**Micro servo for models and small robots**

**Who and why**
- Our hobby brand sells to builders of park-flyer aircraft, small boats and classroom robots. They need a cheap 9 gram servo that drops into existing mounts.
- It will be made for us under contract: 300,000 a year.
- Factory cost aim: 1.80 dollars, for a shelf price near 5 dollars.

**Performance at 4.8 V**
- Stall torque 0.157 N m; 500 degrees a second unloaded.
- Works a 0.35 kg load on a 15 mm arm.
- 180 degrees of commanded travel, with an end stop just beyond it.
- Free play at the arm under 2 degrees.
- 100,000 sweeps at working load.

**Size and mass**
- 9 g without lead and arm.
- At most 19 mm deep below the mounting face, 37 mm high with the arm fitted, and 36 mm long.

**Must fit**
- Mounting cut-out 23.5 by 12.5 mm, with 2 mm screws 27.5 mm apart.
- Arms with the common micro spline: 20 teeth, 4.8 mm across. One arm is included, for 1 mm push rods, with several throws down to about 7 mm.
- Receiver plug: three ways at 2.54 mm for 0.64 mm square pins, on a lead of at least 150 mm.

**Electrical**
- 4.8 to 6 V from the receiver, at most 0.8 A when stalled.
- Pulses of 0.5 to 2.5 ms every 20 ms, also from 3.3 V receivers.

**Environment and misuse**
- Heated dry rooms to humid summer air. Keeps out field dust; need not be waterproof.
- A linkage jammed for two seconds at up to 6 V must not break anything, in any throw.

**Open**
- Construction, materials, processes and suppliers.

# The design

**What the brief asks of the output**

The working load is 0.35 × 9.81 × 0.015 = 0.052 N m, a third of stall. The hardest case is a jam at 6 V, about 0.2 N m. The cut-out limits the width, so it also limits the gears.

**1. Stand the motor up beside the potentiometer**

The motor is a brushed 1012 can: 10 mm across, 8 mm over its flats, 12 mm long. It stands upright at one end, with the 9 mm potentiometer under the output at the other.
- Laid down, can and potentiometer take 12 + 9 = 21 mm. A case filling the 23.5 mm cut-out has about 21.4 mm inside, so only 0.4 mm is left for shaft and pinion.
- Upright, they take 8 + 9 = 17 mm of a 20.9 mm room. The web between their seats holds the gear pin.
- The board's upper face lies at 3.9 mm, the can fills 4 to 16 mm, and a 1 mm deck brings the mounting face to 17 mm.

**2. Get 253.5 to 1 out of 10 mm wheels**

Behind bridge and lead the motor gives 0.96 mN m and 21,900 rpm at 4.8 V. Four spur stages, 9:48, 9:39, 8:27 and 8:26, multiply to 253.5. At 90% a stage, 65% in all:
- Torque: 0.96 × 253.5 × 0.65 = 158 mN m.
- Speed: 21,900 / 253.5 × 6 = 518 degrees a second.

Three stages would save a gear. But a module 0.35 last stage in this width gives only 3.25, which leaves 78 for two stages, or 8.8 each. A 9-tooth pinion then needs a 79-tooth wheel, nearly 16 mm across even at module 0.2. The case is 12 mm wide. A 10 mm wheel with 0.12 mm of room on each side leaves 0.86 mm walls.

**3. Use two gear axes, and make the sensor's shaft one of them**

Gears 1 and 3 run on a fixed 1.1 mm steel pin. Gear 2 idles on the potentiometer's 1.4 mm shaft of hardened steel, whose tip is keyed into the output gear. A separate output pin, with the sensor beside it, has no floor space left. The price is that this shaft also carries the output gear's lower end.
- The last mesh pushes with about 35 N at a 4.8 V stall. Some 22 N of it reaches the shaft.
- Over 3.9 mm free length, guided at both ends, that is 22 × 3.9 / 2 = 43 N mm. Divided by 0.27 mm³ it gives 160 MPa.
- A push rod adds to this: an estimated 240 MPa in the outer hole and 355 MPa in the innermost. That is the limit of brass, with nothing left for a jam at 6 V, so the shaft is steel.

**4. Choose nylon teeth for cost and mass**

A brass output gear alone would add nearly 2 g to a 9 g servo. Moulded nylon also serves the cost aim, as do plain bearings instead of ball bearings.
- At 6 V the last mesh carries 0.2 N m / 4.59 mm = 44 N on a 3.6 mm face. Root stress is estimated at 82 to 85 MPa there and 49 MPa in gear 2, so gears 2, 3 and output are PA6-GF30.
- The motor pinion and gear 1 carry far less and are plain PA6.
- There is no clutch. Among the gears, the last mesh is the fuse.

**5. Leave the first mesh room to swell**

Nylon takes up water, and the motor pinion grows as it is pressed on. Gear 1's wheel is therefore moulded small, 9.56 mm over the tips, and has room to reach 9.64 mm. Estimated backlash is 0.033 mm dry and 0.011 mm swollen, before the play of the bores. The case is ABS, which moves less with humidity, and its moulds must hold the axes within 0.03 mm.

**6. Split the case where both sides need access**

Three shells meet at 5.6 and 17 mm. Motor and potentiometer enter the middle one from below, gears from above. With two shells the deck would become a loose piece, and the gear axes would depend on its fit.
- Four 1.2 × 20 mm screws pass through cap and middle case and reach 3.8 mm into the cover.
- Tongues 0.4 mm deep, along part of the lower seam, locate the cap. The raised deck locates the cover with 0.05 mm of play a side.

**7. Stop the output before the sensor runs out**

A lug on the output gear meets two stops in the cover at ±95 degrees. The controller uses ±90, and the potentiometer has 220 degrees in all. The lug stands on teeth that never mesh.

**8. Hold the lead without another piece**

Three bonded 28 AWG wires leave through a spout at the lower seam. A rib on the middle case squeezes their 1.1 mm by 0.25 mm as the cap closes. No wire crosses the moving joint. Bridge and lead together cost 0.4 Ohm beside the motor's 8.7 Ohm.

**Making 300,000 a year**
- Shells, gears and horn: injection moulded and drawn along the output axis. The shells have half a degree of draft.
- Compound gears: three gates each, in wells 0.3 mm deep, so that no stub touches the next wheel.
- Gear pin: 420 stainless wire, cut and chamfered, hardened, ground and tumbled.
- Board: 0.8 mm FR4, parts toward the cap. The pulse goes to a comparator, so that 3.3 V signals register.
- Bought: motor, potentiometer, screws, lead, plug and tape.

**Assembly and service**
1. Press the pinion on the motor. At 2.34 mm it passes the deck's 3.03 mm hole.
2. Push motor and potentiometer into the middle case from below; press in the pin from above.
3. Solder the lead, with its plug, to the board, then the board to motor and potentiometer.
4. Centre the potentiometer. Fit gears 1, 2 and 3, greased, then the output gear with its lug toward the lead's end.
5. Fit cover, cap and four screws; test; add horn and horn screw; fold and tape the lead.

For service, take off the horn and the four screws. Lift off the cover and pull the output gear from its shaft; the other gears then lift out. Motor and potentiometer must be unsoldered.

**Check against the brief**
- Stall torque: 0.158 N m against 0.157, with hardly any margin and an assumed efficiency; to be tested.
- Speed: 518 degrees a second before gear friction, which takes some of the small margin; to be tested.
- Working load: 0.052 N m, a third of stall; met.
- Travel: 180 degrees, stops 5 degrees beyond; met.
- Free play: estimated 1.7 degrees; to be tested.
- 100,000 sweeps: to be tested.
- Mass: shells 3.0, bought pieces 4.6, board 0.5, gears and pin 0.9, together an estimated 9.0 g, with no margin; to be tested by weighing.
- Size: 17 mm below the mounting face, 33.6 mm high to the horn screw's head, 32.7 mm long, against 19, 37 and 36 mm; met as drawn. With the lead out of the floor, the depth hangs on its new bend.
- Mounting screws: 2.1 mm holes, 27.5 mm apart; met.
- Cut-out: the case is 23 × 12 mm, but the spout makes it 24 mm long. Missed there: the edge needs a small notch for the lead. To drop into existing mounts, the spout must go and the lead must leave through the bottom cap's floor, inside the 23 mm. Its way past the board, its grip, its bend within the 19 mm depth and a way to get the cap past the plug have to be worked out anew.
- Spline and plug: 20 teeth, 4.8 mm across; three ways at 2.54 mm for 0.64 mm pins; met.
- Push rods: throws from 15 down to 6.2 mm; met. Missed in the holes: at 1 mm they leave a 1 mm rod no play, so they must be widened to about 1.1 mm and that fit tested.
- Lead: about 170 mm against 150; met.
- Supply: the motor is rated for 4.8 to 6 V and the bridge for 1.8 A, and stall takes 6 / 9.1 = 0.66 A against 0.8; met.
- Pulses of 0.5 to 2.5 ms every 20 ms, also from 3.3 V receivers: to be tested.
- Jam at 6 V: to be tested. The potentiometer's shaft takes 355 × 6 / 4.8 = 444 MPa in the innermost hole. A brass one, good for 355 MPa, would pass its limit in the two innermost holes and come close in the middle one. Hardened steel is good for over 1000 MPa, but makes the potentiometer a special order. The deck's ABS bore takes the same push and is to be tested in that jam. Held against an end stop at 6 V, the lug presses with about 47 MPa, enough to mark ABS. The controller keeps 5 degrees away from the stops, and beyond them the sensor has 220 / 2 - 95 = 15 degrees left, but the dent stays open: lug and stops must meet on a larger face before tooling.
- Dust: lips along part of the seam, no seals; to be tested.
- Humidity: the first mesh is the one to watch. Its 9.64 mm allow for room air; its play in humid summer air has to be worked out, and is to be tested.
- Cost: not costed; quotes must be set against the 1.80 dollars before release. Nylon gears, plain bearings and the shared shaft serve it; the special potentiometer takes some of that back.

Weak spots, still open: the motor pinion is held by its press fit alone, and the rims under the pinions of gears 1 and 2 are only 0.38 and 0.45 mm. The grip left after creep and the rims' stress in a 6 V jam must be worked out first. All three pinions are thin to fill, so the first shots must be checked there.

I have not yet drawn the lead's new exit, the wider arm holes or the larger faces of lug and stops into the model that follows. I will not release the servo for tooling until they are there.

design.py (build123d, millimetres) builds the pieces and their assembly, and ends with product, the parts list, where each made piece names the folder of its shop programs. Its other words: bodies: what moves as one, the first standing still; joins: how the copies of a body hold; joints: a tree, each at 0 in the pose drawn; stops: copies that meet at the end of a range; couples: gears, screws, belts and cables; cables: drawn only; order: each copy with the way it comes from, and how far; show: about six seconds of the product at work; in_place: wound, tied or threaded where it sits; yearly: how many are made in a year; spec: the ratings, loads, sizes and flows of such a product; drives: what moves each axis; tools: tool points with their payload.

FILE: design.py
"""9 gram micro servo: three moulded shells, four spur stages, potentiometer feedback, single-arm horn.

The shells share one frame: origin in the middle of the base, X along the case toward the motor, Z along the output."""

import math
from collections import namedtuple

from build123d import *


# Case, outside
CASE_L, CASE_W = 23, 12
CAP_Z, TAB_Z, TOP_Z, TOWER_Z = 5.6, 17, 24, 28
DRAFT = 0.5
SLOPE = math.tan(math.radians(DRAFT))
BODY_R, COVER_R, EDGE_R, SEAM_R, BLEND_R = 1, 0.5, 0.3, 0.15, 0.2
TAB_SPAN, TAB_T = 32.7, 2.2
TAB_PITCH, TAB_HOLE, TAB_SLOT = 27.5, 2.1, 1.1  # standard micro servo mount, for 2 mm screws
TOWER_D, BOSS_D = 11.85, 5.8
PANEL_X, PANEL_L, PANEL_W, PANEL_DEPTH = 7.5, 6.8, 10.6, 0.08
RECESS, RECESS_R, RECESS_DEPTH = 2.7, 1, 0.8
SPOUT_W, SPOUT_TIP_W, SPOUT_H, SPOUT_OUT, SPOUT_R = 5.8, 4.6, 2.2, 1, 0.4

# Case, inside
ROOM_L, ROOM_W, ROOM_R, FLOOR, ROOF, INSIDE_R = 20.9, 9.7, 0.8, 1.1, 1.2, 0.3
SCREW_X, SCREW_Y, COLUMN_R = 10, 4.4, 1.5
SCREW_CLEAR, SCREW_PILOT = 1.3, 1
LIP_X, LIP_T, LIP_H, LIP_L, LIP_END, LIP_PLAY = -2, 0.5, 0.4, 12, 5, 0.05
DECK_Z, DECK_T, DECK_CORNER, DECK_BREAK, SEAT_DEPTH = 17.5, 1.5, 3.1, 4.6, 3
TOWER_ROOF, GAP = 1, 0.12  # gap from the walls to the teeth
LEDGE_L, LEDGE_IN, LEDGE_GAP, CORNER_WALL = 1.2, 0.7, 0.15, 0.8
CORING, CORING_R = [(-0.8, 4.15), (0.7, 2.3), (0.7, 4.15)], 0.5  # pockets between the two seats
LEAD_IN, PLAY, FLOAT = 0.3, 0.1, 0.05  # chamfer, loose fit and end float
BORE_PLAY, PILOT_PLAY, SOCKET_PLAY = 0.04, 0.03, 0.02  # gears on their shafts, the deck's pilot holes, the sockets
SHAFT_GRIP, PINION_GRIP = 0.012, 0.05  # press fits
RIB_R, RIB_BITE, RIB_NOSE, MOTOR_RIB_L, MOTOR_RIB_ANGLE = 0.25, 0.06, 0.6, 7, 70  # crush ribs, which alone touch the cans
SEAT_PLAY, FUNNEL_D, KEY_NOSE = 0.06, 3, 1  # room round the cans, the funnel for the potentiometer's shaft, the point of its key
UNDER_DECK = DECK_Z - DECK_T
SEAT_Z = UNDER_DECK - SEAT_DEPTH

# Gear train, 253.5 to 1, greased. The shifts of each pair suit its centres.
# The first wheel is moulded small: its nylon swells in room air, and the motor's pinion grows as it is pressed on.
# Contact ratios from the motor on: 1.37, 1.35, 1.26 and 1.25; about 1.1 with the play of all bores taken up.
# Stalled at 6 V (0.2 N m) the first gear's roots bend with 31 MPa; those of the last three, which are glass-filled, with 49, 82 and 85.
Teeth = namedtuple("Teeth", "module count shift tip_d root_d root_r")
PRESSURE_ANGLE, BACKLASH = 20, 0.1  # backlash in modules
MOTOR_PINION, WHEEL_1 = Teeth(0.2, 9, 0.4, 2.34, 1.48, 0.09), Teeth(0.2, 48, -1.1, 9.56, 8.7, 0.12)
PINION_1, WHEEL_2 = Teeth(0.25, 9, 0.55, 2.97, 1.9, 0.11), Teeth(0.25, 39, -0.55, 10, 8.92, 0.15)
PINION_2, WHEEL_3 = Teeth(0.35, 8, 0.3, 3.7, 2.34, 0.15), Teeth(0.35, 27, -0.63, 9.56, 8.18, 0.25)
PINION_3, WHEEL_OUT = Teeth(0.35, 8, 0.25, 3.68, 2.24, 0.19), Teeth(0.35, 26, -0.1, 9.66, 8.2, 0.2)
SWOLLEN_1_D = WHEEL_1.tip_d + 0.08  # the first wheel once it has taken up water
CENTRES, MOTOR_CENTRES = 6, 5.6  # from the output to the gear pin, and on to the motor
# The gaps between the wheels are wider than end float and tilt together
PINION_Z, PINION_H = 17, 1.8
GEAR_1_Z, FACE_1 = 17.2, 0.9
GEAR_2_Z, FACE_2 = 18.45, 1.2
GEAR_3_Z, FACE_3, GEAR_3_H = 20, 2, 6
OUTPUT_Z, FACE_OUT = 22.3, 3.6
GATES, GATE_R, WELL_D, WELL_DEPTH = 3, 2.3, 1.1, 0.3  # wells that sink the gates' stubs under a wheel's face
PIN_D, PIN_L, PIN_CHAMFER, PIN_Z, THRUST_D, SHAFT_BOSS_D = 1.1, 13, 0.15, 14.1, 2.8, 3.2
OUTPUT_X = -5.25
PIN_X = OUTPUT_X + CENTRES
MOTOR_X = PIN_X + MOTOR_CENTRES
ROOM_2, ROOM_3, TOWER_ROOM, BOSS_ROOM = (  # the cover's round wells, at its rim, each from its widest gear
    d + 2 * (GAP + (top - TAB_Z) * SLOPE)
    for d, top in (
        (WHEEL_2.tip_d, GEAR_2_Z + FACE_2), (SWOLLEN_1_D, GEAR_3_Z + FACE_3),
        (WHEEL_OUT.tip_d, OUTPUT_Z + FACE_OUT), (PINION_3.tip_d, GEAR_3_Z + GEAR_3_H),
    )
)

# Output
TRAVEL = 95  # to each stop; the controller uses 90
JOURNAL_D, JOURNAL_PLAY, COLLAR_D, SHOULDER_D, END_FLOAT = 4.9, 0.06, 6.6, 5.8, 0.1
LUG_R, LUG_ANGLE, STOP_ANGLE, STOP_GAP = 4.8, 36, 30, 0.2
STOP_Z = OUTPUT_Z + FACE_OUT + STOP_GAP  # underside of the stops, the journal's collar and the pin's socket
OUTPUT_HUB_D, OUTPUT_RIM_D, OUTPUT_CORING, OUTPUT_GATE_R = 3.4, 5.8, 1.9, 3.2
FLAT_RIB_R, SHAFT_SPARE = 0.15, 0.3  # ribs on the shaft's flat, and room over its tip and its shoulder
SPLINE_TEETH, SPLINE_D, SPLINE_ROOT, SPLINE_L, SPLINE_GRIP = 20, 4.8, 4.3, 2.9, 0.04  # standard micro servo spline
HORN_PILOT, HORN_PILOT_DEPTH = 1.6, 5.5
HORN_Z, HUB_D, HUB_H = 28.3, 6.8, 4
ARM_T, ARM_ROOT_W = 1.4, 5.8
ARM_L, ARM_TIP_W, ARM_TIP_R = 17, 4.4, 1.2
ARM_HOLE, ARM_HOLES, ARM_HOLE_PITCH, REACH = 1, 5, 2.2, 15  # for 1 mm push rods

# Screws
Screw = namedtuple("Screw", "d length pitch head_d rim head_h cross")
HORN_SCREW = Screw(2, 6, 0.6, 4.2, 0.4, 1.3, 2.4)
CASE_SCREW = Screw(1.2, 20, 0.35, 2, 0.35, 0.65, 1.4)
HORN_SCREW_HOLE = 2.2

# Motor and potentiometer
MOTOR_D, MOTOR_FLATS, MOTOR_L = 10, 8, 12  # 1012 flat-sided can
MOTOR_BOSS_D, MOTOR_BOSS_H, MOTOR_SHAFT_D, MOTOR_TAIL_D = 3, 0.8, 1, 2.4
KNURL_TEETH, KNURL_D, KNURL_ROOT, KNURL_L = 12, 1.04, 0.96, 1
TAG_Y, TAG_W, TAG_T, TAG_FOOT = 3.3, 0.7, 0.2, 1.6
MOTOR_ROOM = MOTOR_D + 2 * PLAY
POT_D, POT_H, POT_COLLAR_D, POT_COLLAR_H = 9, 3.2, 2.4, 0.4
POT_SHAFT_D, POT_SHAFT_TOP, POT_FLAT, POT_FLAT_L = 1.4, 24.8, 1.1, 1.8
POT_KEY_W, POT_KEY_DEPTH = 1, 0.6
BUSH_PLAY = 0.03  # inside motor and potentiometer
LEG_X, LEG_PITCH, LEG_W, LEG_TIP_W, LEG_T = -1.9, 2, 1.2, 0.6, 0.3

# Board
BOARD_L, BOARD_W, BOARD_T, BOARD_Z = 20.4, 9.3, 0.8, 3.1
BOARD_CORNER, BOARD_TAIL_HOLE, BOARD_HOLE, LEAD_THROUGH = 2.4, 2.8, 0.9, 0.6
PAD_X, PAD_PITCH = -7.2, 1.5
BOARD_TOP = BOARD_Z + BOARD_T

# Lead, with a JR servo socket for 0.64 mm square pins at 2.54 mm
WIRE_D = 1.1
PINCH, PINCH_L = 0.25, 0.6  # the rib that grips the lead
WIRE_Z = BOARD_TOP + WIRE_D / 2
WAY_PITCH = 2.54
SOCKET_L, SOCKET_W, SOCKET_H, SOCKET_KEY, SOCKET_EDGE = 14, 7.7, 2.45, 0.35, 0.08
BAND_Y, BAND_W, BAND_H = 8.9, 8.1, 2.65
MOUTH, FUNNEL, MOUTH_DEPTH = 1, 1.9, 0.7
WINDOW_Y, WINDOW_END, WINDOW_DEPTH = 3.3, 7.8, 0.6
FLAP_Y, FLAP_W, FLAP_T, FLAP_DROP, FLAP_NOSE = 5.6, 1.15, 0.4, 0.45, 0.8
WAY_W, WAY_H = 1.7, 1.6
CONTACT_W, CONTACT_H, CONTACT_T = 1.5, 1.5, 0.2
CRIMP_Y, CRIMP_L = 8, 3.6
SOCKET_AT, SOCKET_TURN = (-30.7, -28.8, 5.6), (1, 15, -9.5)

# The lead's way from the spout to the socket: x, y, z of the red wire, then bearing and rise of the ribbon from brown to orange
HANK = [
    (-13.6, -5.3, 6.1, 140, -85), (-15, -7.9, 6.5, 135, -55), (-17.5, -10.7, 7, 130, -15), (-20.3, -11.9, 5.8, 110, 25),
    (-23.4, -11.3, 4, 70, 30), (-25.3, -7.5, 2.2, 20, 35), (-25.3, -2.8, 2.6, -15, 25), (-23.5, 1.6, 4.4, -35, 35),
    (-22.1, 5.5, 5.6, -35, 40), (-18.1, 14.8, 8.8, -35, 40), (-15.1, 17.5, 7.5, -45, 5), (-14, 18.2, 4.7, -55, 5),
    (-14.8, 17.3, 2.1, -55, 15), (-18.1, 14.4, 0.8, -35, 10), (-19.9, 9.3, 1, -35, -15), (-26.5, 2.3, 1, -35, 10),
    (-31.1, -5, 1.5, -35, 0), (-34.9, -10.7, 0.7, -35, 0), (-36.7, -13.5, 2.7, -35, -5), (-36.6, -14.1, 6, -45, -5),
    (-34.8, -12.3, 8.3, -40, 5), (-31.7, -8.5, 7.5, -30, 5), (-29, -1, 3.7, -40, -50), (-26.1, 5.6, 3.4, -175, -60),
    (-23.5, 10, 0.8, 150, -10), (-22, 12.8, 1.3, 165, 20), (-21.5, 14.4, 3.4, -175, 5), (-21.8, 14.1, 6.2, 170, -10),
    (-22.9, 11.5, 8.3, 155, 15), (-25.4, 3.5, 7.7, 165, 10), (-27, -3, 6.2, 170, 20), (-28.3, -6.7, 5.4, -175, 65),
    (-28.3, -9.4, 5.2, -20, 80),
]
TAPE_W, TAPE_T, TAPE_AT, TAPE_TURN = 8, 0.06, (-26, -0.7, 0), -25
TAPE_FRONT = [(-3.8, 0.8), (1.2, 1), (3.6, 2.7), (1.4, 6.1), (-1, 6.7), (-3.4, 5.5)]  # the outermost wires under each edge of the tape
TAPE_BACK = [(-2.9, 0.7), (0.6, 0.7), (2.3, 5.3), (0.1, 7.6), (-2.4, 8.2), (-3.4, 3.2)]

ON_BASE, HANGING = (Align.CENTER, Align.CENTER, Align.MIN), (Align.CENTER, Align.CENTER, Align.MAX)
FROM_X, FROM_Y = (Align.MIN, Align.CENTER, Align.MIN), (Align.CENTER, Align.MIN, Align.CENTER)
SCREW_PLACES = [(x * SCREW_X, y * SCREW_Y) for x in (-1, 1) for y in (-1, 1)]
COLUMN_PLACES = [(x * (SCREW_X + COLUMN_R), y * (SCREW_Y + COLUMN_R)) for x in (-1, 1) for y in (-1, 1)]


def level(z):
    return Plane.XY.offset(z)


def polar(r, degrees):
    return r * math.cos(math.radians(degrees)), r * math.sin(math.radians(degrees))


def rim(part, z):
    """The outer edges of the faces that lie flat at height z."""
    return [e for f in part.faces().filter_by(Plane.XY) if abs(f.center().Z - z) < 1e-4 for e in f.outer_wire().edges()]


def teeth(gear, phase=0):
    """Involute teeth that run into their root circle by tangent fillets; the middle of one tooth lies at the angle phase."""
    pressure, pitch = math.radians(PRESSURE_ANGLE), 360 / gear.count
    base = gear.module * gear.count / 2 * math.cos(pressure)
    root, tip = gear.root_d / 2, gear.tip_d / 2
    thickness = math.pi / 2 + 2 * gear.shift * math.tan(pressure) - BACKLASH / 2
    at_base = thickness / gear.count + math.tan(pressure) - pressure

    def half(r):
        angle = math.acos(min(base / r, 1))
        return math.degrees(at_base - math.tan(angle) + angle)

    # The fillet meets the flank at the radius foot; under the base circle the flank is radial
    centre = root + gear.root_r
    foot = math.sqrt(centre**2 - gear.root_r**2)
    if foot > base:
        foot = math.hypot(base, math.sqrt(centre**2 - base**2) - gear.root_r)
    toe = half(foot) + math.degrees(math.acos((centre**2 + foot**2 - gear.root_r**2) / (2 * centre * foot)))

    start = max(base, foot)
    radii = [start + (tip - start) * k for k in (0, 0.15, 0.4, 0.7, 1)]
    with BuildLine() as tooth:
        for side in (-1, 1):
            Spline([polar(r, side * half(r)) for r in radii])
            if start > foot:
                Line(polar(foot, side * half(foot)), polar(start, side * half(foot)))
            TangentArc(polar(root, side * toe), polar(foot, side * half(foot)), tangent=polar(1, side * (toe - 90)))
        ThreePointArc(polar(tip, -half(tip)), polar(tip, 0), polar(tip, half(tip)))
        ThreePointArc(polar(root, toe), polar(root, pitch / 2), polar(root, pitch - toe))
    with BuildSketch() as outline:
        make_face([edge.rotate(Axis.Z, phase + k * pitch) for k in range(gear.count) for edge in tooth.edges()])
    return outline.sketch


def gap_first(gear):
    """The phase that turns a gap toward the output's end of the case."""
    return 180 + 180 / gear.count


def serration(count, tip_d, root_d):
    corners = ((root_d, -0.4), (tip_d, -0.13), (tip_d, 0.13), (root_d, 0.4))
    with BuildSketch() as outline:
        Polygon(*[polar(d / 2, (k + share) * 360 / count) for k in range(count) for d, share in corners], align=None)
    return outline.sketch


def sector(r0, r1, start, end):
    with BuildSketch() as outline:
        with BuildLine():
            for r in (r0, r1):
                CenterArc((0, 0), r, start, end - start)
            for angle in (start, end):
                Line(polar(r0, angle), polar(r1, angle))
        make_face()
    return outline.sketch


def flatted(d, flats):
    """The motor's section."""
    with BuildSketch() as outline:
        Circle(d / 2)
        Rectangle(flats, d + 1, mode=Mode.INTERSECT)
    return outline.sketch


def d_section(d, across):
    """The tip of a shaft, with its flat toward +X."""
    with BuildSketch() as outline:
        Circle(d / 2)
        with Locations((across - d / 2, 0)):
            Rectangle(d, d, align=(Align.MIN, Align.CENTER), mode=Mode.SUBTRACT)
    return outline.sketch


def drafted(length, width, radius, start, end, grows=False):
    """A round-cornered block that has these sizes at height start, and narrows by the draft toward end, or grows."""
    inset = abs(end - start) * SLOPE * (-1 if grows else 1)
    with BuildPart() as block:
        for z, less in ((start, 0), (end, inset)):
            with BuildSketch(level(z)):
                RectangleRounded(length - 2 * less, width - 2 * less, radius - less)
        loft(ruled=True)
    return block.part


def room(mouth, end):
    """The inside of the middle case or the cap from its mouth to its closed end, with its walls hollowed for the motor."""
    with BuildPart() as hollow:
        add(drafted(ROOM_L, ROOM_W, ROOM_R, mouth, end))
        for z, less in ((mouth, 0), (end, 2 * abs(end - mouth) * SLOPE)):
            with BuildSketch(level(z)):
                with Locations((MOTOR_X, 0)):
                    add(flatted(MOTOR_ROOM - less, ROOM_L - 2 * MOTOR_X - less))
        loft(ruled=True)
        fillet(rim(hollow, end), INSIDE_R)
    return hollow.part


def crush_rib(length):
    """Hangs from z = 0 and ends in a point."""
    with BuildPart() as rib:
        with BuildSketch(Plane.XZ):
            Polygon((0, 0), (0, -length), (RIB_R, RIB_NOSE - length), (RIB_R, 0), align=None)
        revolve(axis=Axis.Z)
    return rib.part


def lips(play=0):
    """The tongues under the middle case, along both sides and the motor's end."""
    with BuildSketch() as outline:
        with Locations((LIP_X, 0)):
            with GridLocations(0, ROOM_W + LIP_T, 1, 2):
                Rectangle(LIP_L + 2 * play, LIP_T + 2 * play)
        with Locations(((ROOM_L + LIP_T) / 2, 0)):
            Rectangle(LIP_T + 2 * play, LIP_END + 2 * play)
    return outline.sketch


def make_top_cover():
    ceiling, roof = TOP_Z - ROOF, TOWER_Z - TOWER_ROOF
    with BuildPart() as cover:
        add(drafted(CASE_L, CASE_W, COVER_R, TAB_Z, TOP_Z))
        fillet(rim(cover, TOP_Z), EDGE_R)
        with BuildSketch(level(TOP_Z)):
            with Locations((PANEL_X, 0)):
                RectangleRounded(PANEL_L, PANEL_W, EDGE_R)
        extrude(amount=-PANEL_DEPTH, mode=Mode.SUBTRACT)

        # Mounting tabs with keyhole slots, blended into the end walls
        with BuildPart() as tabs:
            add(drafted(TAB_SPAN, CASE_W, COVER_R, TAB_Z, TAB_Z + TAB_T))
            fillet(rim(tabs, TAB_Z + TAB_T), EDGE_R)
            with BuildSketch(level(TAB_Z + TAB_T)):
                with PolarLocations(TAB_PITCH / 2, 2):
                    Circle(TAB_HOLE / 2)
                    Rectangle(TAB_SPAN - TAB_PITCH, TAB_SLOT, align=(Align.MIN, Align.CENTER))
            extrude(amount=-TAB_T, mode=Mode.SUBTRACT)
            mouths = tabs.edges().filter_by_position(Axis.Y, -TAB_SLOT, TAB_SLOT).filter_by_position(Axis.Z, TAB_Z + EDGE_R, TAB_Z + TAB_T - EDGE_R)
            fillet([e for e in mouths if abs(e.center().X) > TAB_SPAN / 2 - EDGE_R], BLEND_R)
        blends = CASE_L - 2 * TAB_T * SLOPE + 2 * BLEND_R
        with BuildSketch(Plane.XZ):
            with Locations((0, TAB_Z + TAB_T)):
                Rectangle(blends, 2 * BLEND_R)
                with GridLocations(blends, 0, 2, 1):
                    Circle(BLEND_R, align=(Align.CENTER, Align.MIN), mode=Mode.SUBTRACT)
        extrude(amount=CASE_W / 2 - COVER_R, both=True)

        # Tower over the output gear, and boss over the gear pin
        with BuildPart() as tower:
            for x, d in ((OUTPUT_X, TOWER_D), (PIN_X, BOSS_D)):
                with BuildSketch(level(TOP_Z - FLOOR / 2)):
                    with Locations((x, 0)):
                        Circle(d / 2)
                extrude(amount=TOWER_Z - TOP_Z + FLOOR / 2, taper=DRAFT)
            fillet(rim(tower, TOWER_Z), EDGE_R)

        # Gear room
        with BuildPart(mode=Mode.SUBTRACT) as gear_room:
            add(drafted(ROOM_L, ROOM_W, ROOM_R, TAB_Z, ceiling))
            with Locations(COLUMN_PLACES):
                add(drafted(4 * COLUMN_R, 4 * COLUMN_R, COLUMN_R, TAB_Z, ceiling, grows=True), mode=Mode.SUBTRACT)
            fillet(rim(gear_room, ceiling), INSIDE_R)
        for x, d, top, corner in (
            (OUTPUT_X, ROOM_2, GEAR_3_Z + LEAD_IN, FLOAT), (OUTPUT_X, TOWER_ROOM, roof, INSIDE_R / 2),
            (PIN_X, ROOM_3, ceiling, INSIDE_R / 2), (PIN_X, BOSS_ROOM, STOP_Z, FLOAT),
        ):
            with BuildPart(mode=Mode.SUBTRACT) as well:
                with BuildSketch(level(TAB_Z)):
                    with Locations((x, 0)):
                        Circle(d / 2)
                extrude(amount=top - TAB_Z, taper=DRAFT)
                fillet(rim(well, top), corner)

        # Collar that lengthens the journal, boss of the pin's socket, and stops for the output gear's lug
        face = 180 - TRAVEL - LUG_ANGLE / 2
        with BuildSketch(level(STOP_Z)):
            with Locations((PIN_X, 0)):
                Circle(THRUST_D / 2)
            with Locations((OUTPUT_X, 0)):
                Circle(COLLAR_D / 2)
                for start in (face - STOP_ANGLE, -face):
                    add(sector(JOURNAL_D / 2, (TOWER_ROOM + FLOOR) / 2, start, start + STOP_ANGLE))
        extrude(amount=roof - STOP_Z)

        # Journal bore, pin socket and screw pilots, each with a lead-in
        with Locations(Location((OUTPUT_X, 0, STOP_Z), (180, 0, 0))):
            CounterSinkHole((JOURNAL_D + JOURNAL_PLAY) / 2, (JOURNAL_D + JOURNAL_PLAY + LEAD_IN) / 2, TOWER_Z - STOP_Z, 60)
        with Locations(Location((PIN_X, 0, STOP_Z), (180, 0, 0))):
            CounterSinkHole((PIN_D + SOCKET_PLAY) / 2, (PIN_D + LEAD_IN) / 2, PIN_Z + PIN_L + GAP - STOP_Z, 90)
        with Locations([Location((x, y, TAB_Z), (180, 0, 0)) for x, y in SCREW_PLACES]):
            CounterSinkHole(SCREW_PILOT / 2, SCREW_CLEAR / 2, ceiling - TAB_Z, 60)
    return cover.part


def make_middle_case():
    to_screw = Vector(SCREW_X - MOTOR_X, SCREW_Y)
    with BuildPart() as case:
        add(drafted(CASE_L, CASE_W, BODY_R, CAP_Z, TAB_Z))

        # The deck stands proud and locates the top cover; the first wheel lies sunk in it
        with BuildSketch(level(TAB_Z)) as deck:
            Rectangle(ROOM_L - 2 * LIP_PLAY, ROOM_W - 2 * LIP_PLAY)
            chamfer(deck.vertices(), DECK_CORNER)
            with Locations((PIN_X, 0)):
                Circle(SWOLLEN_1_D / 2 + GAP, mode=Mode.SUBTRACT)
                Rectangle(DECK_BREAK, CASE_W, mode=Mode.SUBTRACT)
        extrude(amount=DECK_Z - TAB_Z)
        chamfer(rim(case, DECK_Z), LEAD_IN / 2)
        with Locations((PIN_X, 0, TAB_Z)):
            Cylinder(THRUST_D / 2, GEAR_1_Z - FLOAT - TAB_Z, align=ON_BASE)
        with BuildSketch(level(TAB_Z)):
            with Locations((OUTPUT_X, 0)):
                Circle(SHAFT_BOSS_D / 2)
            with Locations((PIN_X, 0)):
                Circle(SWOLLEN_1_D / 2 + GAP, mode=Mode.SUBTRACT)
        extrude(amount=GEAR_2_Z - FLOAT - TAB_Z)

        # Seats of motor and potentiometer under the deck, clear of both cans
        with BuildPart(mode=Mode.SUBTRACT):
            with Locations((OUTPUT_X, 0, SEAT_Z)):
                Cylinder((POT_D + SEAT_PLAY) / 2, SEAT_DEPTH, align=ON_BASE)
            extrude(Pos(MOTOR_X, 0, SEAT_Z) * flatted(MOTOR_D + 2 * LEAD_IN, MOTOR_FLATS + 2 * LEAD_IN), amount=2 * LEAD_IN, taper=35)
            with Locations((MOTOR_X, 0, SEAT_Z)):
                for side in (-1, 1):
                    Box(to_screw.length, SCREW_PILOT, SEAT_DEPTH, rotation=(0, 0, side * to_screw.get_angle(Vector(1, 0))), align=FROM_X)
            with Locations((OUTPUT_X, 0, SEAT_Z)):
                Cone(POT_D / 2 + LEAD_IN, POT_D / 2 - LEAD_IN, 2 * LEAD_IN, align=ON_BASE)
            with BuildPart() as coring:
                for z, less in ((SEAT_Z, 0), (UNDER_DECK, 2 * SEAT_DEPTH * SLOPE)):
                    with BuildSketch(level(z)):
                        Polygon(*CORING, align=None)
                        offset(amount=CORING_R - less)
                loft(ruled=True)
                fillet(rim(coring, UNDER_DECK), INSIDE_R)
                mirror(about=Plane.XZ)
            Box(CASE_L, CASE_W, SEAT_Z, align=ON_BASE)
            add(room(CAP_Z, UNDER_DECK), mode=Mode.INTERSECT)
            with BuildPart() as seat:
                extrude(Pos(MOTOR_X, 0, UNDER_DECK) * flatted(MOTOR_D + SEAT_PLAY, MOTOR_FLATS + SEAT_PLAY), amount=-SEAT_DEPTH)
                fillet(rim(seat, UNDER_DECK), INSIDE_R)

        # Crush ribs, and the potentiometer's key, whose point leads the seat
        x, y = polar(MOTOR_D / 2 - RIB_BITE + RIB_R, MOTOR_RIB_ANGLE)
        with Locations((MOTOR_X, 0, UNDER_DECK)):
            with GridLocations(2 * x, 2 * y, 2, 2):
                add(crush_rib(MOTOR_RIB_L))
        with Locations((OUTPUT_X, 0, UNDER_DECK)):
            with PolarLocations(POT_D / 2 - RIB_BITE + RIB_R, 4, start_angle=45):
                add(crush_rib(SEAT_DEPTH - LEAD_IN))
        key = ROOM_L / 2 + OUTPUT_X - POT_D / 2 + POT_KEY_DEPTH - FLOAT
        for z, length, width in ((UNDER_DECK, key, POT_KEY_W - PLAY), (SEAT_Z, key, POT_KEY_W - PLAY), (SEAT_Z - KEY_NOSE, key - LEAD_IN, LEAD_IN)):
            with BuildSketch(level(z)):
                with Locations((-ROOM_L / 2, 0)):
                    Rectangle(length, width, align=(Align.MIN, Align.CENTER))
        loft(ruled=True)

        # Pilot for the motor's boss, funnel and bearing for the potentiometer's shaft, the pin's hole and the screw ways
        with Locations(Location((MOTOR_X, 0, UNDER_DECK), (180, 0, 0))):
            CounterSinkHole((MOTOR_BOSS_D + PILOT_PLAY) / 2, MOTOR_BOSS_D / 2 + LEAD_IN, DECK_T, 90)
        with Locations(Location((OUTPUT_X, 0, UNDER_DECK), (180, 0, 0))):
            CounterSinkHole((POT_SHAFT_D + PILOT_PLAY) / 2, FUNNEL_D / 2, GEAR_2_Z - UNDER_DECK, 90)
        with Locations((PIN_X, 0, GEAR_1_Z - FLOAT)):
            CounterSinkHole((PIN_D - SHAFT_GRIP) / 2, (PIN_D + LEAD_IN) / 2, GEAR_1_Z - FLOAT - PIN_Z, 60)
        with Locations([(x, y, CAP_Z) for x, y in SCREW_PLACES]):
            Cone(SCREW_CLEAR / 2 + (TAB_Z - CAP_Z) * SLOPE, SCREW_CLEAR / 2, TAB_Z - CAP_Z, align=ON_BASE, mode=Mode.SUBTRACT)

        # Tongues into the cap, and the bar that closes the spout on the lead
        extrude(level(CAP_Z) * lips(), amount=-LIP_H, taper=4 * DRAFT)
        with Locations((-ROOM_L / 2, 0, WIRE_Z + WIRE_D / 2)):
            Box((CASE_L - ROOM_L) / 2 + SPOUT_OUT, 3 * WIRE_D, CAP_Z - WIRE_Z - WIRE_D / 2, align=(Align.MAX, Align.CENTER, Align.MIN))
            Box(PINCH_L, 3 * WIRE_D, PINCH, align=(Align.MAX, Align.CENTER, Align.MAX))
    return case.part


def make_bottom_cap():
    with BuildPart() as cap:
        add(drafted(CASE_L, CASE_W, BODY_R, CAP_Z, 0))
        chamfer(rim(cap, CAP_Z), SEAM_R)
        with BuildSketch():
            with GridLocations(CASE_L, CASE_W, 2, 2):
                RectangleRounded(2 * RECESS, 2 * RECESS, RECESS_R)
        extrude(amount=RECESS_DEPTH, mode=Mode.SUBTRACT)

        # Spout for the lead
        with BuildPart() as spout:
            with BuildSketch(level(CAP_Z)) as plan:
                half = [(-ROOM_L / 2, SPOUT_W / 2), (-CASE_L / 2 + SEAM_R, SPOUT_W / 2), (-CASE_L / 2 - SPOUT_OUT, SPOUT_TIP_W / 2)]
                Polygon(*half, *[(x, -y) for x, y in reversed(half)], align=None)
                fillet(plan.vertices().group_by(Axis.X)[0], SPOUT_R)
            extrude(amount=-SPOUT_H)
            fillet([e for e in rim(spout, CAP_Z - SPOUT_H) if e.center().X < -CASE_L / 2], EDGE_R)
        with Locations((-CASE_L / 2, 0, BOARD_TOP)):
            Box(4 * SPOUT_OUT, 3 * WIRE_D + 2 * LIP_PLAY, CAP_Z, align=ON_BASE, mode=Mode.SUBTRACT)

        # Tray, rebates for the tongues, ledges that back the board and screw ways
        add(room(CAP_Z, FLOOR), mode=Mode.SUBTRACT)
        extrude(level(CAP_Z) * lips(LIP_PLAY), amount=-LIP_H - FLOAT, mode=Mode.SUBTRACT)
        with BuildPart():
            with BuildSketch(level(FLOOR - FLOAT)):
                with GridLocations(CASE_L, CASE_W, 2, 2):
                    RectangleRounded(2 * (RECESS + CORNER_WALL), 2 * (RECESS + CORNER_WALL), RECESS_R + CORNER_WALL)
                RectangleRounded(ROOM_L + LIP_T, ROOM_W + LIP_T, ROOM_R, mode=Mode.INTERSECT)
            extrude(amount=RECESS_DEPTH + 2 * FLOAT)
        with BuildSketch(level(FLOOR)):
            with Locations([(x, side * (ROOM_W - LEDGE_IN + LIP_T) / 2) for x in (PAD_X + LEDGE_L, LEG_X, MOTOR_X) for side in (-1, 1)]):
                Rectangle(LEDGE_L, LEDGE_IN + LIP_T)
        extrude(amount=BOARD_Z - LEDGE_GAP - FLOOR, taper=2 * DRAFT)
        with Locations([(x, y, RECESS_DEPTH) for x, y in SCREW_PLACES]):
            Cone(SCREW_CLEAR / 2, SCREW_CLEAR / 2 + (CAP_Z - RECESS_DEPTH) * SLOPE, CAP_Z - RECESS_DEPTH, align=ON_BASE, mode=Mode.SUBTRACT)
    return cap.part


def make_pinion():
    with BuildPart() as pinion:
        extrude(teeth(MOTOR_PINION, gap_first(MOTOR_PINION)), amount=PINION_H)
        with Locations(Rot(180, 0, 0)):
            CounterSinkHole((MOTOR_SHAFT_D - PINION_GRIP) / 2, (MOTOR_SHAFT_D + PLAY) / 2, PINION_H, 30)
    return pinion.part


def compound_gear(wheel, face, pinion, height, shaft_d):
    """A wheel with its pinion on top, which runs loose on a shaft."""
    with BuildPart() as gear:
        extrude(wheel, amount=face)
        extrude(level(face) * pinion, amount=height - face)
        with Locations(Rot(180, 0, 0)):
            CounterSinkHole((shaft_d + BORE_PLAY) / 2, (shaft_d + BORE_PLAY + LEAD_IN) / 2, height, 60)
        with PolarLocations(GATE_R, GATES):
            Cone(WELL_D / 2, WELL_D / 2 - FLOAT, WELL_DEPTH, align=ON_BASE, mode=Mode.SUBTRACT)
    return gear.part


def make_gear_1():
    return compound_gear(teeth(WHEEL_1), FACE_1, teeth(PINION_1, gap_first(PINION_1)), GEAR_3_Z - FLOAT - GEAR_1_Z, PIN_D)


def make_gear_2():
    return compound_gear(teeth(WHEEL_2), FACE_2, teeth(PINION_2), OUTPUT_Z - FLOAT - GEAR_2_Z, POT_SHAFT_D)


def make_gear_3():
    return compound_gear(teeth(WHEEL_3, gap_first(WHEEL_3)), FACE_3, teeth(PINION_3, gap_first(PINION_3)), GEAR_3_H, PIN_D)


def make_output_gear():
    shoulder, spline = STOP_Z - END_FLOAT - OUTPUT_Z, HORN_Z - OUTPUT_Z
    with BuildPart() as gear:
        extrude(teeth(WHEEL_OUT), amount=FACE_OUT)

        # Shoulder, and the stop lug, which stands on teeth that never come into mesh
        Cylinder(SHOULDER_D / 2, shoulder, align=ON_BASE)
        lug = sector(COLLAR_D / 2 + GAP, LUG_R, 180 - LUG_ANGLE / 2, 180 + LUG_ANGLE / 2)
        extrude(lug, amount=TOWER_Z - TOWER_ROOF - END_FLOAT - FLOAT - OUTPUT_Z)
        with Locations((0, 0, shoulder)):
            Cylinder(JOURNAL_D / 2, spline - 2 * FLOAT - shoulder, align=ON_BASE)
        with BuildPart():
            extrude(level(spline - 2 * FLOAT) * serration(SPLINE_TEETH, SPLINE_D, SPLINE_ROOT), amount=SPLINE_L + 2 * FLOAT)
            with Locations((0, 0, spline + SPLINE_L - SPLINE_D)):
                Cone(SPLINE_D / 2 - LEAD_IN + SPLINE_D, SPLINE_D / 2 - LEAD_IN, SPLINE_D, align=ON_BASE, mode=Mode.INTERSECT)

        # Cored underside and the gate's well
        with BuildSketch():
            Circle(OUTPUT_RIM_D / 2)
            Circle(OUTPUT_HUB_D / 2, mode=Mode.SUBTRACT)
        extrude(amount=OUTPUT_CORING, mode=Mode.SUBTRACT)
        fillet(gear.edges().filter_by_position(Axis.Z, OUTPUT_CORING - FLOAT, OUTPUT_CORING + FLOAT).filter_by(GeomType.CIRCLE), INSIDE_R)
        with Locations((OUTPUT_GATE_R, 0)):
            Cone(WELL_D / 2, WELL_D / 2 - FLOAT, WELL_DEPTH, align=ON_BASE, mode=Mode.SUBTRACT)

        # Ribbed socket, in which the potentiometer's shaft never bottoms, and pilot for the horn screw
        flat = POT_SHAFT_TOP - POT_FLAT_L + SHAFT_SPARE - OUTPUT_Z
        with Locations(Rot(180, 0, 0)):
            CounterSinkHole((POT_SHAFT_D - SHAFT_GRIP) / 2, (POT_SHAFT_D + LEAD_IN) / 2, flat, 90)
        with BuildSketch(level(flat)):
            add(d_section(POT_SHAFT_D - SHAFT_GRIP, POT_FLAT + SOCKET_PLAY))
            with Locations([(POT_FLAT - POT_SHAFT_D / 2 - RIB_BITE + FLAT_RIB_R, side * POT_SHAFT_D / 4) for side in (-1, 1)]):
                Circle(FLAT_RIB_R, mode=Mode.SUBTRACT)
        extrude(amount=POT_FLAT_L, mode=Mode.SUBTRACT)
        with Locations((0, 0, flat)):
            Cone(POT_SHAFT_D / 2 - FLOAT, FLAT_RIB_R, LEAD_IN, align=ON_BASE, mode=Mode.SUBTRACT)
        with Locations((0, 0, spline + SPLINE_L)):
            CounterSinkHole(HORN_PILOT / 2, HORN_SCREW.d / 2 + FLOAT, HORN_PILOT_DEPTH, 60)
    return gear.part


def make_horn():
    under_arm = HUB_H - ARM_T
    with BuildPart() as horn:
        with BuildSketch(level(under_arm)) as arm:
            Polygon((0, -ARM_ROOT_W / 2), (ARM_L, -ARM_TIP_W / 2), (ARM_L, ARM_TIP_W / 2), (0, ARM_ROOT_W / 2), align=None)
            fillet(arm.vertices().group_by(Axis.X)[-1], ARM_TIP_R)
            Circle(HUB_D / 2)
        extrude(amount=ARM_T)
        fillet(rim(horn, HUB_H), SEAM_R)
        with BuildSketch(level(under_arm)):
            Circle(HUB_D / 2)
        extrude(amount=-under_arm, taper=DRAFT)

        extrude(serration(SPLINE_TEETH, SPLINE_D - SPLINE_GRIP, SPLINE_ROOT - SPLINE_GRIP), amount=SPLINE_L, mode=Mode.SUBTRACT)
        Cone(SPLINE_D / 2 + 2 * FLOAT, SPLINE_ROOT / 2 - FLOAT, LEAD_IN + 2 * FLOAT, align=ON_BASE, mode=Mode.SUBTRACT)
        with Locations((0, 0, HUB_H)):
            Hole(HORN_SCREW_HOLE / 2)
        with Locations([(REACH - k * ARM_HOLE_PITCH, 0, HUB_H) for k in range(ARM_HOLES)]):
            Hole(ARM_HOLE / 2)
    return horn.part


def make_gear_pin():
    with BuildPart() as pin:
        Cylinder(PIN_D / 2, PIN_L, align=ON_BASE)
        chamfer(pin.edges().filter_by(GeomType.CIRCLE), PIN_CHAMFER)
    return pin.part


def pan_head_screw(size):
    """A thread-forming screw with a cross recess; the head bears on z = 0."""
    r, head, tip = size.d / 2, size.head_d / 2, -size.length
    with BuildPart() as screw:
        with BuildSketch(Plane.XZ):
            with BuildLine():
                Polyline((0, size.head_h), (0, tip), (0.7 * r, tip), (r, tip + size.pitch), (r, 0), (head, 0), (head, size.rim))
                TangentArc((0, size.head_h), (head, size.rim), tangent=(1, 0))
            make_face()
        revolve(axis=Axis.Z)
        with BuildPart(mode=Mode.SUBTRACT):
            with Locations((0, 0, size.head_h)):
                Cone(size.cross / 6, size.cross / 2, size.head_h, align=HANGING)
            with BuildSketch():
                for angle in (0, 90):
                    Rectangle(size.cross + 1, size.cross / 4.5, rotation=angle)
                RegularPolygon(size.cross / 3.2, 4)
            extrude(amount=size.head_h, mode=Mode.INTERSECT)
    return screw.part


def make_horn_screw():
    return pan_head_screw(HORN_SCREW)


def make_case_screw():
    return pan_head_screw(CASE_SCREW)


def make_motor():
    """Front face on z = 0, tags to the rear."""
    board = BOARD_TOP - UNDER_DECK
    with BuildPart() as motor:
        extrude(flatted(MOTOR_D, MOTOR_FLATS), amount=-MOTOR_L)
        chamfer(rim(motor, 0), LEAD_IN)
        Cylinder(MOTOR_BOSS_D / 2, MOTOR_BOSS_H, align=ON_BASE)
        chamfer(rim(motor, MOTOR_BOSS_H), FLOAT)
        with Locations((0, 0, -MOTOR_L - MOTOR_BOSS_H)):
            Cylinder(MOTOR_TAIL_D / 2, MOTOR_BOSS_H, align=ON_BASE)
        with Locations((0, TAG_Y, board), (0, -TAG_Y, board)):
            Cylinder(TAG_FOOT / 2, -MOTOR_L - board, align=ON_BASE)
            Box(TAG_W, TAG_T, BOARD_T + LEAD_THROUGH, align=HANGING)
        with Locations((0, 0, -MOTOR_L)):
            Cylinder((MOTOR_SHAFT_D + BUSH_PLAY) / 2, MOTOR_L + MOTOR_BOSS_H, align=ON_BASE, mode=Mode.SUBTRACT)
    return motor.part


def make_motor_shaft():
    """Round, with a straight knurl under the pinion."""
    tip = PINION_Z + PINION_H - UNDER_DECK
    knurl = level(tip - (PINION_H + KNURL_L) / 2)
    with BuildPart() as shaft:
        with Locations((0, 0, tip)):
            Cylinder(MOTOR_SHAFT_D / 2, MOTOR_L - FLOAT + tip, align=HANGING)
        chamfer(rim(shaft, tip), MOTOR_SHAFT_D / 10)
        with Locations(knurl):
            Cylinder(KNURL_D, KNURL_L, align=ON_BASE, mode=Mode.SUBTRACT)
        extrude(knurl * serration(KNURL_TEETH, KNURL_D, KNURL_ROOT), amount=KNURL_L)
    return shaft.part


def make_potentiometer():
    """Front face on z = 0, three stiff legs to the rear, and a flared key slot in the rim."""
    board = BOARD_TOP - UNDER_DECK
    with BuildPart() as pot:
        Cylinder(POT_D / 2, POT_H, align=HANGING)
        with Locations((-POT_D / 2, 0)):
            Box(2 * POT_KEY_DEPTH, POT_KEY_W, 2 * POT_H, mode=Mode.SUBTRACT)
        chamfer(rim(pot, 0), LEAD_IN)
        with Locations([(LEG_X - OUTPUT_X, k * LEG_PITCH, board) for k in (-1, 0, 1)]):
            Box(LEG_T, LEG_W, -POT_H - board, align=ON_BASE)
            Box(LEG_T, LEG_TIP_W, BOARD_T + LEAD_THROUGH, align=HANGING)
        CounterBoreHole((POT_SHAFT_D + BUSH_PLAY) / 2, (POT_COLLAR_D + LEAD_IN) / 2, POT_COLLAR_H + END_FLOAT)
    return pot.part


def make_potentiometer_shaft():
    """Its two collars leave it end float, so that the output gear cannot stay pressed on the second gear."""
    flat, rear = POT_SHAFT_TOP - POT_FLAT_L - UNDER_DECK, -POT_H - END_FLOAT
    with BuildPart() as shaft:
        with Locations((0, 0, rear)):
            Cylinder(POT_SHAFT_D / 2, flat - rear, align=ON_BASE)
        with Locations((0, 0, 0), (0, 0, rear)):
            Cylinder(POT_COLLAR_D / 2, POT_COLLAR_H, align=HANGING)
        extrude(level(flat) * d_section(POT_SHAFT_D, POT_FLAT), amount=POT_FLAT_L)
        chamfer(rim(shaft, POT_SHAFT_TOP - UNDER_DECK), POT_SHAFT_D / 10)
    return shaft.part


def make_board():
    with BuildPart() as board:
        with BuildSketch() as outline:
            Rectangle(BOARD_L, BOARD_W)
            chamfer(outline.vertices(), BOARD_CORNER)
        extrude(amount=BOARD_T)
        with Locations((MOTOR_X, 0)):
            Hole(BOARD_TAIL_HOLE / 2)
        with Locations([(MOTOR_X, k * TAG_Y) for k in (-1, 1)] + [(LEG_X, k * LEG_PITCH) for k in (-1, 0, 1)]):
            Hole(BOARD_HOLE / 2)
    return board.part


def make_socket_housing():
    """Mouth on y = 0, latch windows up."""
    ways = [(k * WAY_PITCH, 0, 0) for k in (-1, 0, 1)]
    top = SOCKET_H / 2
    with BuildPart() as housing:
        Box(SOCKET_W, BAND_Y, SOCKET_H, align=FROM_Y)
        chamfer(housing.edges().filter_by(Axis.Y).group_by(Axis.Z)[0], SOCKET_KEY)
        with Locations((0, BAND_Y, 0)):
            Box(BAND_W, SOCKET_L - BAND_Y, BAND_H, align=FROM_Y)
        for y in (0, BAND_Y):
            chamfer(housing.faces().filter_by(Plane.XZ).filter_by_position(Axis.Y, y - FLOAT, y + FLOAT)[0].outer_wire().edges(), SOCKET_EDGE)
        with Locations((0, WINDOW_Y, top)):
            Box(BAND_W, WINDOW_END - WINDOW_Y, 2 * WINDOW_DEPTH, align=FROM_Y, mode=Mode.SUBTRACT)
        with Locations(ways):
            Box(MOUTH, SOCKET_L, MOUTH, align=FROM_Y, mode=Mode.SUBTRACT)
            with Locations((0, MOUTH_DEPTH, 0)):
                Box(WAY_W, SOCKET_L, WAY_H, align=FROM_Y, mode=Mode.SUBTRACT)
        with BuildSketch(Plane.XZ):
            with Locations(ways):
                Rectangle(FUNNEL, FUNNEL)
        extrude(amount=(MOUTH - FUNNEL) / 2, taper=45, mode=Mode.SUBTRACT)

        # The flaps drop in behind the contacts' boxes
        with BuildSketch([Plane.YZ.offset(x) for x, _, _ in ways]):
            back = [(WINDOW_END, top), (FLAP_Y + FLAP_NOSE, top), (FLAP_Y, top - FLAP_DROP)]
            Polygon(*back, (FLAP_Y, top - FLAP_DROP - FLAP_T), (WINDOW_END, top - FLAP_T), align=None)
        extrude(amount=FLAP_W / 2, both=True)
    return housing.part


def make_socket_contact():
    """A box for the pin, a neck under the flap, and the crimp on the wire."""
    with BuildPart() as contact:
        with Locations((0, MOUTH_DEPTH, 0)):
            Box(CONTACT_W, CRIMP_Y + CRIMP_L - MOUTH_DEPTH, CONTACT_H, align=FROM_Y)
        fillet(contact.edges().filter_by(Axis.Y), CONTACT_T)
        with Locations((0, MOUTH_DEPTH, 0)):
            Box(CONTACT_W - 2 * CONTACT_T, SOCKET_L, CONTACT_H - 2 * CONTACT_T, align=FROM_Y, mode=Mode.SUBTRACT)
        with Locations((0, FLAP_Y - FLOAT, CONTACT_H / 2)):
            Box(WAY_W, CRIMP_Y - FLAP_Y, CONTACT_H, align=FROM_Y, mode=Mode.SUBTRACT)
    return contact.part


def make_tape():
    """One turn of tape round the hank, along y."""
    with BuildPart() as tape:
        for film, mode in ((TAPE_T, Mode.ADD), (0, Mode.SUBTRACT)):
            for y, wires in ((-TAPE_W / 2, TAPE_FRONT), (TAPE_W / 2, TAPE_BACK)):
                with BuildSketch(Plane.XZ.offset(-y)):
                    Polygon(*wires, align=None)
                    offset(amount=WIRE_D / 2 + film)
            loft(ruled=True, mode=mode)
    return tape.part


CASE = Pos(0, 0, CASE_W / 2) * Rot(90, 0, 0)
SOCKET = Location(SOCKET_AT, SOCKET_TURN)
OUT, IN = [0, -1, 0], [0, 1, 0]


def at(x, y, z, frame=CASE):
    """A point of the case or the socket, where it lies in the product."""
    return [round(v, 3) for v in (frame * Pos(x, y, z)).position]


def wire(way):
    """One wire of the lead from its pad on the board to its crimp: way is -1 for brown, 0 for red, 1 for orange."""
    stations = ((PAD_X, PAD_PITCH), (-ROOM_L / 2, WIRE_D), (-CASE_L / 2 - SPOUT_OUT, WIRE_D))
    inside = [Vector(at(x, -way * pitch, WIRE_Z)) for x, pitch in stations]
    outside = []
    for x, y, z, bearing, rise in HANK:
        level_part, up = polar(way * WIRE_D, rise)
        outside.append(Vector(x, y, z) + Vector(*polar(level_part, bearing), up))
    crimp = [Vector(at(way * WAY_PITCH, y, 0, SOCKET)) for y in (SOCKET_L, CRIMP_Y + CRIMP_L / 2)]
    points = inside + outside + crimp
    runs = [(b - a).normalized() for a, b in zip(points, points[1:])]
    bends = [(runs[k - 1] + runs[k]).normalized() for k in range(len(inside), len(inside) + len(outside))]
    headings = [Vector(-1, 0, 0)] * len(inside) + bends + [runs[-1]] * len(crimp)
    return [["case", [round(v, 2) for v in p], [round(v, 3) for v in h]] for p, h in zip(points, headings)]

if __name__ == "__main__":
    case_screw, contact = make_case_screw(), make_socket_contact()
    assembly = Compound(children=[
        CASE * make_middle_case(),  # Middle case-1
        CASE * make_top_cover(),  # Top cover-1
        CASE * make_bottom_cap(),  # Bottom cap-1
        *[CASE * Location((x, y, RECESS_DEPTH), (180, 0, 0)) * case_screw for x, y in SCREW_PLACES],  # Case screw
        CASE * Pos(MOTOR_X, 0, UNDER_DECK) * make_motor(),  # Motor-1
        CASE * Pos(MOTOR_X, 0, UNDER_DECK) * make_motor_shaft(),  # Motor shaft-1
        CASE * Pos(MOTOR_X, 0, PINION_Z) * make_pinion(),  # Pinion-1
        CASE * Pos(PIN_X, 0, PIN_Z) * make_gear_pin(),  # Gear pin-1
        CASE * Pos(PIN_X, 0, GEAR_1_Z) * make_gear_1(),  # First gear-1
        CASE * Pos(OUTPUT_X, 0, GEAR_2_Z) * make_gear_2(),  # Second gear-1
        CASE * Pos(PIN_X, 0, GEAR_3_Z) * make_gear_3(),  # Third gear-1
        CASE * Pos(OUTPUT_X, 0, OUTPUT_Z) * make_output_gear(),  # Output gear-1
        CASE * Pos(OUTPUT_X, 0, UNDER_DECK) * make_potentiometer(),  # Potentiometer-1
        CASE * Pos(OUTPUT_X, 0, UNDER_DECK) * make_potentiometer_shaft(),  # Potentiometer shaft-1
        CASE * Location((0, 0, BOARD_TOP), (180, 0, 0)) * make_board(),  # Board-1
        CASE * Pos(OUTPUT_X, 0, HORN_Z) * make_horn(),  # Horn-1
        CASE * Pos(OUTPUT_X, 0, HORN_Z + HUB_H) * make_horn_screw(),  # Horn screw-1
        SOCKET * make_socket_housing(),  # Socket housing-1
        *[SOCKET * Pos(k * WAY_PITCH, 0, 0) * contact for k in (-1, 0, 1)],  # Socket contact
        Location(TAPE_AT, (0, 0, TAPE_TURN)) * make_tape(),  # Tape-1
    ])


def bought_screw(size, finish, grams):
    name = f"thread-forming screw {size.d} x {size.length}, pan head, cross recess"
    thread = {"male": True, "d": size.d, "pitch": -size.pitch, "from": [0, 0, 0], "to": [0, 0, -size.length]}
    return {"bought": name, "material": "steel", "finish": finish, "grams": grams, "threads": [thread]}


def hinge(body, x, z):
    return {"name": body, "type": "hinge", "on": "case", "moves": body, "at": at(x, 0, z), "axis": OUT}


def stage(fast, slow, pinion, wheel, between):
    return {"follows": fast, "drive": slow, "ratio": -wheel.count / pinion.count, "between": between}


MOTOR_NAME = "brushed DC motor 1012, knurled shaft, 4.8 to 6 V, 8.7 Ohm, 22000 rpm, 1 mN m and 0.55 A stalled at 4.8 V"
POT_NAME = "servo potentiometer 5 kOhm, 9 mm, 220 deg, with hardened steel shaft"
SOCKET_NAME = "JR servo socket, 3 ways at 2.54 mm, 3 A, with crimp contacts"
WIRE_COLOURS = {-1: "#8a5038", 0: "#f04a24", 1: "#ffb428"}
CONTACTS = ["Socket contact-1", "Socket contact-2", "Socket contact-3"]

product = {
    "name": "9 gram micro servo",
    "yearly": 300000,
    "pieces": {
        "Top cover": {"folder": "top_cover", "material": "ABS", "finish": "black plastic"},
        "Middle case": {"folder": "middle_case", "material": "ABS", "finish": "black plastic"},
        "Bottom cap": {"folder": "bottom_cap", "material": "ABS", "finish": "black plastic"},
        "Pinion": {"folder": "pinion", "material": "PA6", "finish": "white plastic"},
        "First gear": {"folder": "first_gear", "material": "PA6", "finish": "white plastic"},
        "Second gear": {"folder": "second_gear", "material": "PA6-GF30", "finish": "white plastic"},
        "Third gear": {"folder": "third_gear", "material": "PA6-GF30", "finish": "white plastic"},
        "Output gear": {"folder": "output_gear", "material": "PA6-GF30", "finish": "white plastic"},
        "Horn": {"folder": "horn", "material": "PA6", "finish": "white plastic"},
        "Board": {"folder": "board", "material": "FR4", "finish": "green"},
        "Gear pin": {"folder": "gear_pin", "material": "stainless steel 420", "finish": "stainless steel"},
        "Case screw": bought_screw(CASE_SCREW, "nickel", grams=0.19),
        "Horn screw": bought_screw(HORN_SCREW, "blackened steel", grams=0.2),
        "Motor": {"bought": MOTOR_NAME, "material": "steel", "finish": "zinc steel", "grams": 3.1},
        "Motor shaft": {"bought": MOTOR_NAME, "material": "steel", "finish": "steel", "grams": 0.09},
        "Potentiometer": {"bought": POT_NAME, "material": "PBT-GF30", "finish": "black plastic", "grams": 0.45},
        "Potentiometer shaft": {"bought": POT_NAME, "material": "steel", "finish": "steel", "grams": 0.17},
        "Socket housing": {"bought": SOCKET_NAME, "material": "PA6", "finish": "black plastic", "grams": 0.17},
        "Socket contact": {"bought": SOCKET_NAME, "material": "phosphor bronze", "finish": "gold", "grams": 0.08},
        "Tape": {"bought": "clear adhesive tape, 8 mm wide", "material": "PP", "finish": "clear", "grams": 0.015},
    },
    "bodies": {
        "case": ["Middle case-1"],
        "output": ["Output gear-1", "Potentiometer shaft-1", "Horn-1", "Horn screw-1"],
        "third gear": ["Third gear-1"],
        "second gear": ["Second gear-1"],
        "first gear": ["First gear-1"],
        "rotor": ["Motor shaft-1", "Pinion-1"],
    },
    "joins": [
        ["Motor-1", "Middle case-1", "press"],  # between four crush ribs; its boss centres it in the deck
        ["Potentiometer-1", "Middle case-1", "press"],  # between four crush ribs, and keyed
        ["Gear pin-1", "Middle case-1", "press"],  # a light one: the pin is shut in between two blind holes
        ["Pinion-1", "Motor shaft-1", "press"],  # on the knurl, flush with the shaft's tip
        ["Output gear-1", "Potentiometer shaft-1", "press"],  # two crush ribs bear on the flat; second gear and cover shut it in
        ["Horn-1", "Output gear-1", "press"],  # a push fit by hand, which holds until the screw is in
        ["Board-1", "Motor-1", "solder"],
        ["Board-1", "Potentiometer-1", "solder"],
    ],
    "joints": [
        {**hinge("output", OUTPUT_X, TOWER_Z), "range": [-TRAVEL, TRAVEL]},
        hinge("third gear", PIN_X, GEAR_3_Z),
        hinge("second gear", OUTPUT_X, GEAR_2_Z),
        hinge("first gear", PIN_X, GEAR_1_Z),
        hinge("rotor", MOTOR_X, UNDER_DECK),
    ],
    "stops": [{"joint": "output", "at": end, "between": ["Output gear-1", "Top cover-1"]} for end in (-TRAVEL, TRAVEL)],
    "couples": [
        stage("third gear", "output", PINION_3, WHEEL_OUT, ["Third gear-1", "Output gear-1"]),
        stage("second gear", "third gear", PINION_2, WHEEL_3, ["Second gear-1", "Third gear-1"]),
        stage("first gear", "second gear", PINION_1, WHEEL_2, ["First gear-1", "Second gear-1"]),
        stage("rotor", "first gear", MOTOR_PINION, WHEEL_1, ["Pinion-1", "First gear-1"]),
    ],
    # Behind bridge and lead (0.4 Ohm) the motor gives 0.96 mN m or 21,900 rpm from 4.8 V.
    # Through 253.5 to 1 at 65 % that is 0.158 N m stalled and 518 deg/s free; a third of stall for work.
    "drives": [{"joint": "output", "by": ["Motor-1", "Motor shaft-1"], "rated": 0.052, "peak": 0.157, "speed": 500, "brake": False}],
    "tools": [{"on": "Horn-1", "at": at(OUTPUT_X + REACH, 0, HORN_Z + HUB_H - ARM_T / 2), "payload_kg": 0.35}],
    # Supply: one rail, 4.8 to 6 V from the receiver, 0.53 to 0.66 A at stall, by the red and brown wires (28 AWG, 1.4 A) to the board.
    # Logic: the same rail behind a diode, 4.1 to 5.4 V, about 3 mA, for the controller, the bridge's inputs and the potentiometer.
    # Motor: its two tags are soldered into the board, on a bridge driver chip (1.8 A) with its own dead time.
    # Potentiometer: its three legs are soldered into the board; the wiper goes to the controller's converter.
    # Command: the orange wire, 2.4 to 6 V for 0.5 to 2.5 ms every 20 ms, to the controller's comparator.
    # Without pulses or supply the motor stops; there is no brake, fan, fuse or stop button.
    # The three wires are one bonded ribbon
    "cables": [{"d": WIRE_D, "finish": f"{colour} plastic", "through": wire(way)} for way, colour in WIRE_COLOURS.items()],
    "order": [
        {"put": ["Middle case-1"]},
        {"group": "motor", "steps": [{"put": ["Motor-1", "Motor shaft-1"]}, {"put": ["Pinion-1"], "from": OUT, "travel": 5}]},
        {"put": ["@motor"], "from": IN, "travel": 18},
        {"put": ["Potentiometer-1", "Potentiometer shaft-1"], "from": IN, "travel": 24},
        {"put": ["Gear pin-1"], "from": OUT, "travel": 14},
        # The socket comes crimped on the lead, which is soldered to the board before the board goes in
        {"put": ["Socket housing-1", *CONTACTS], "from": [0, 0, 1], "travel": 15},
        {"put": ["Board-1"], "from": IN, "travel": 5},
        {"put": ["First gear-1"], "from": OUT, "travel": 12},
        {"put": ["Second gear-1"], "from": OUT, "travel": 12},
        {"put": ["Third gear-1"], "from": OUT, "travel": 10},
        {"put": ["Output gear-1"], "from": OUT, "travel": 8},
        {"put": ["Top cover-1"], "from": OUT, "travel": 16},
        {"put": ["Bottom cap-1"], "from": IN, "travel": 6},
        {"put": [f"Case screw-{k + 1}" for k in range(len(SCREW_PLACES))], "from": IN, "travel": 22},
        {"put": ["Horn-1"], "from": OUT, "travel": 6},
        {"put": ["Horn screw-1"], "from": OUT, "travel": 7},
        {"put": ["Tape-1"], "in_place": "wound"},
    ],
    "spec": {
        "grams": 9.8,  # 9 g nominal, and an estimated 0.8 g for horn, horn screw and socket
        "volts": 4.8, "watts": 2.5,
        "work": [{"drive": "rotor", "by": "motor", "out": "output", "travel": 180, "newtons": 52, "rated": 0.96}],
        "loads": [{"joint": "output", "newton_metres": 0.157}],
    },
    "show": [
        {"move": {"output": 90}, "seconds": 1.5},
        {"move": {"output": -10}, "seconds": 1.5},
        {"move": {"output": 45}, "seconds": 1},
        {"move": {"output": 90}, "seconds": 0.8},
        {"move": {"output": 0}, "seconds": 1.2},
    ],
}
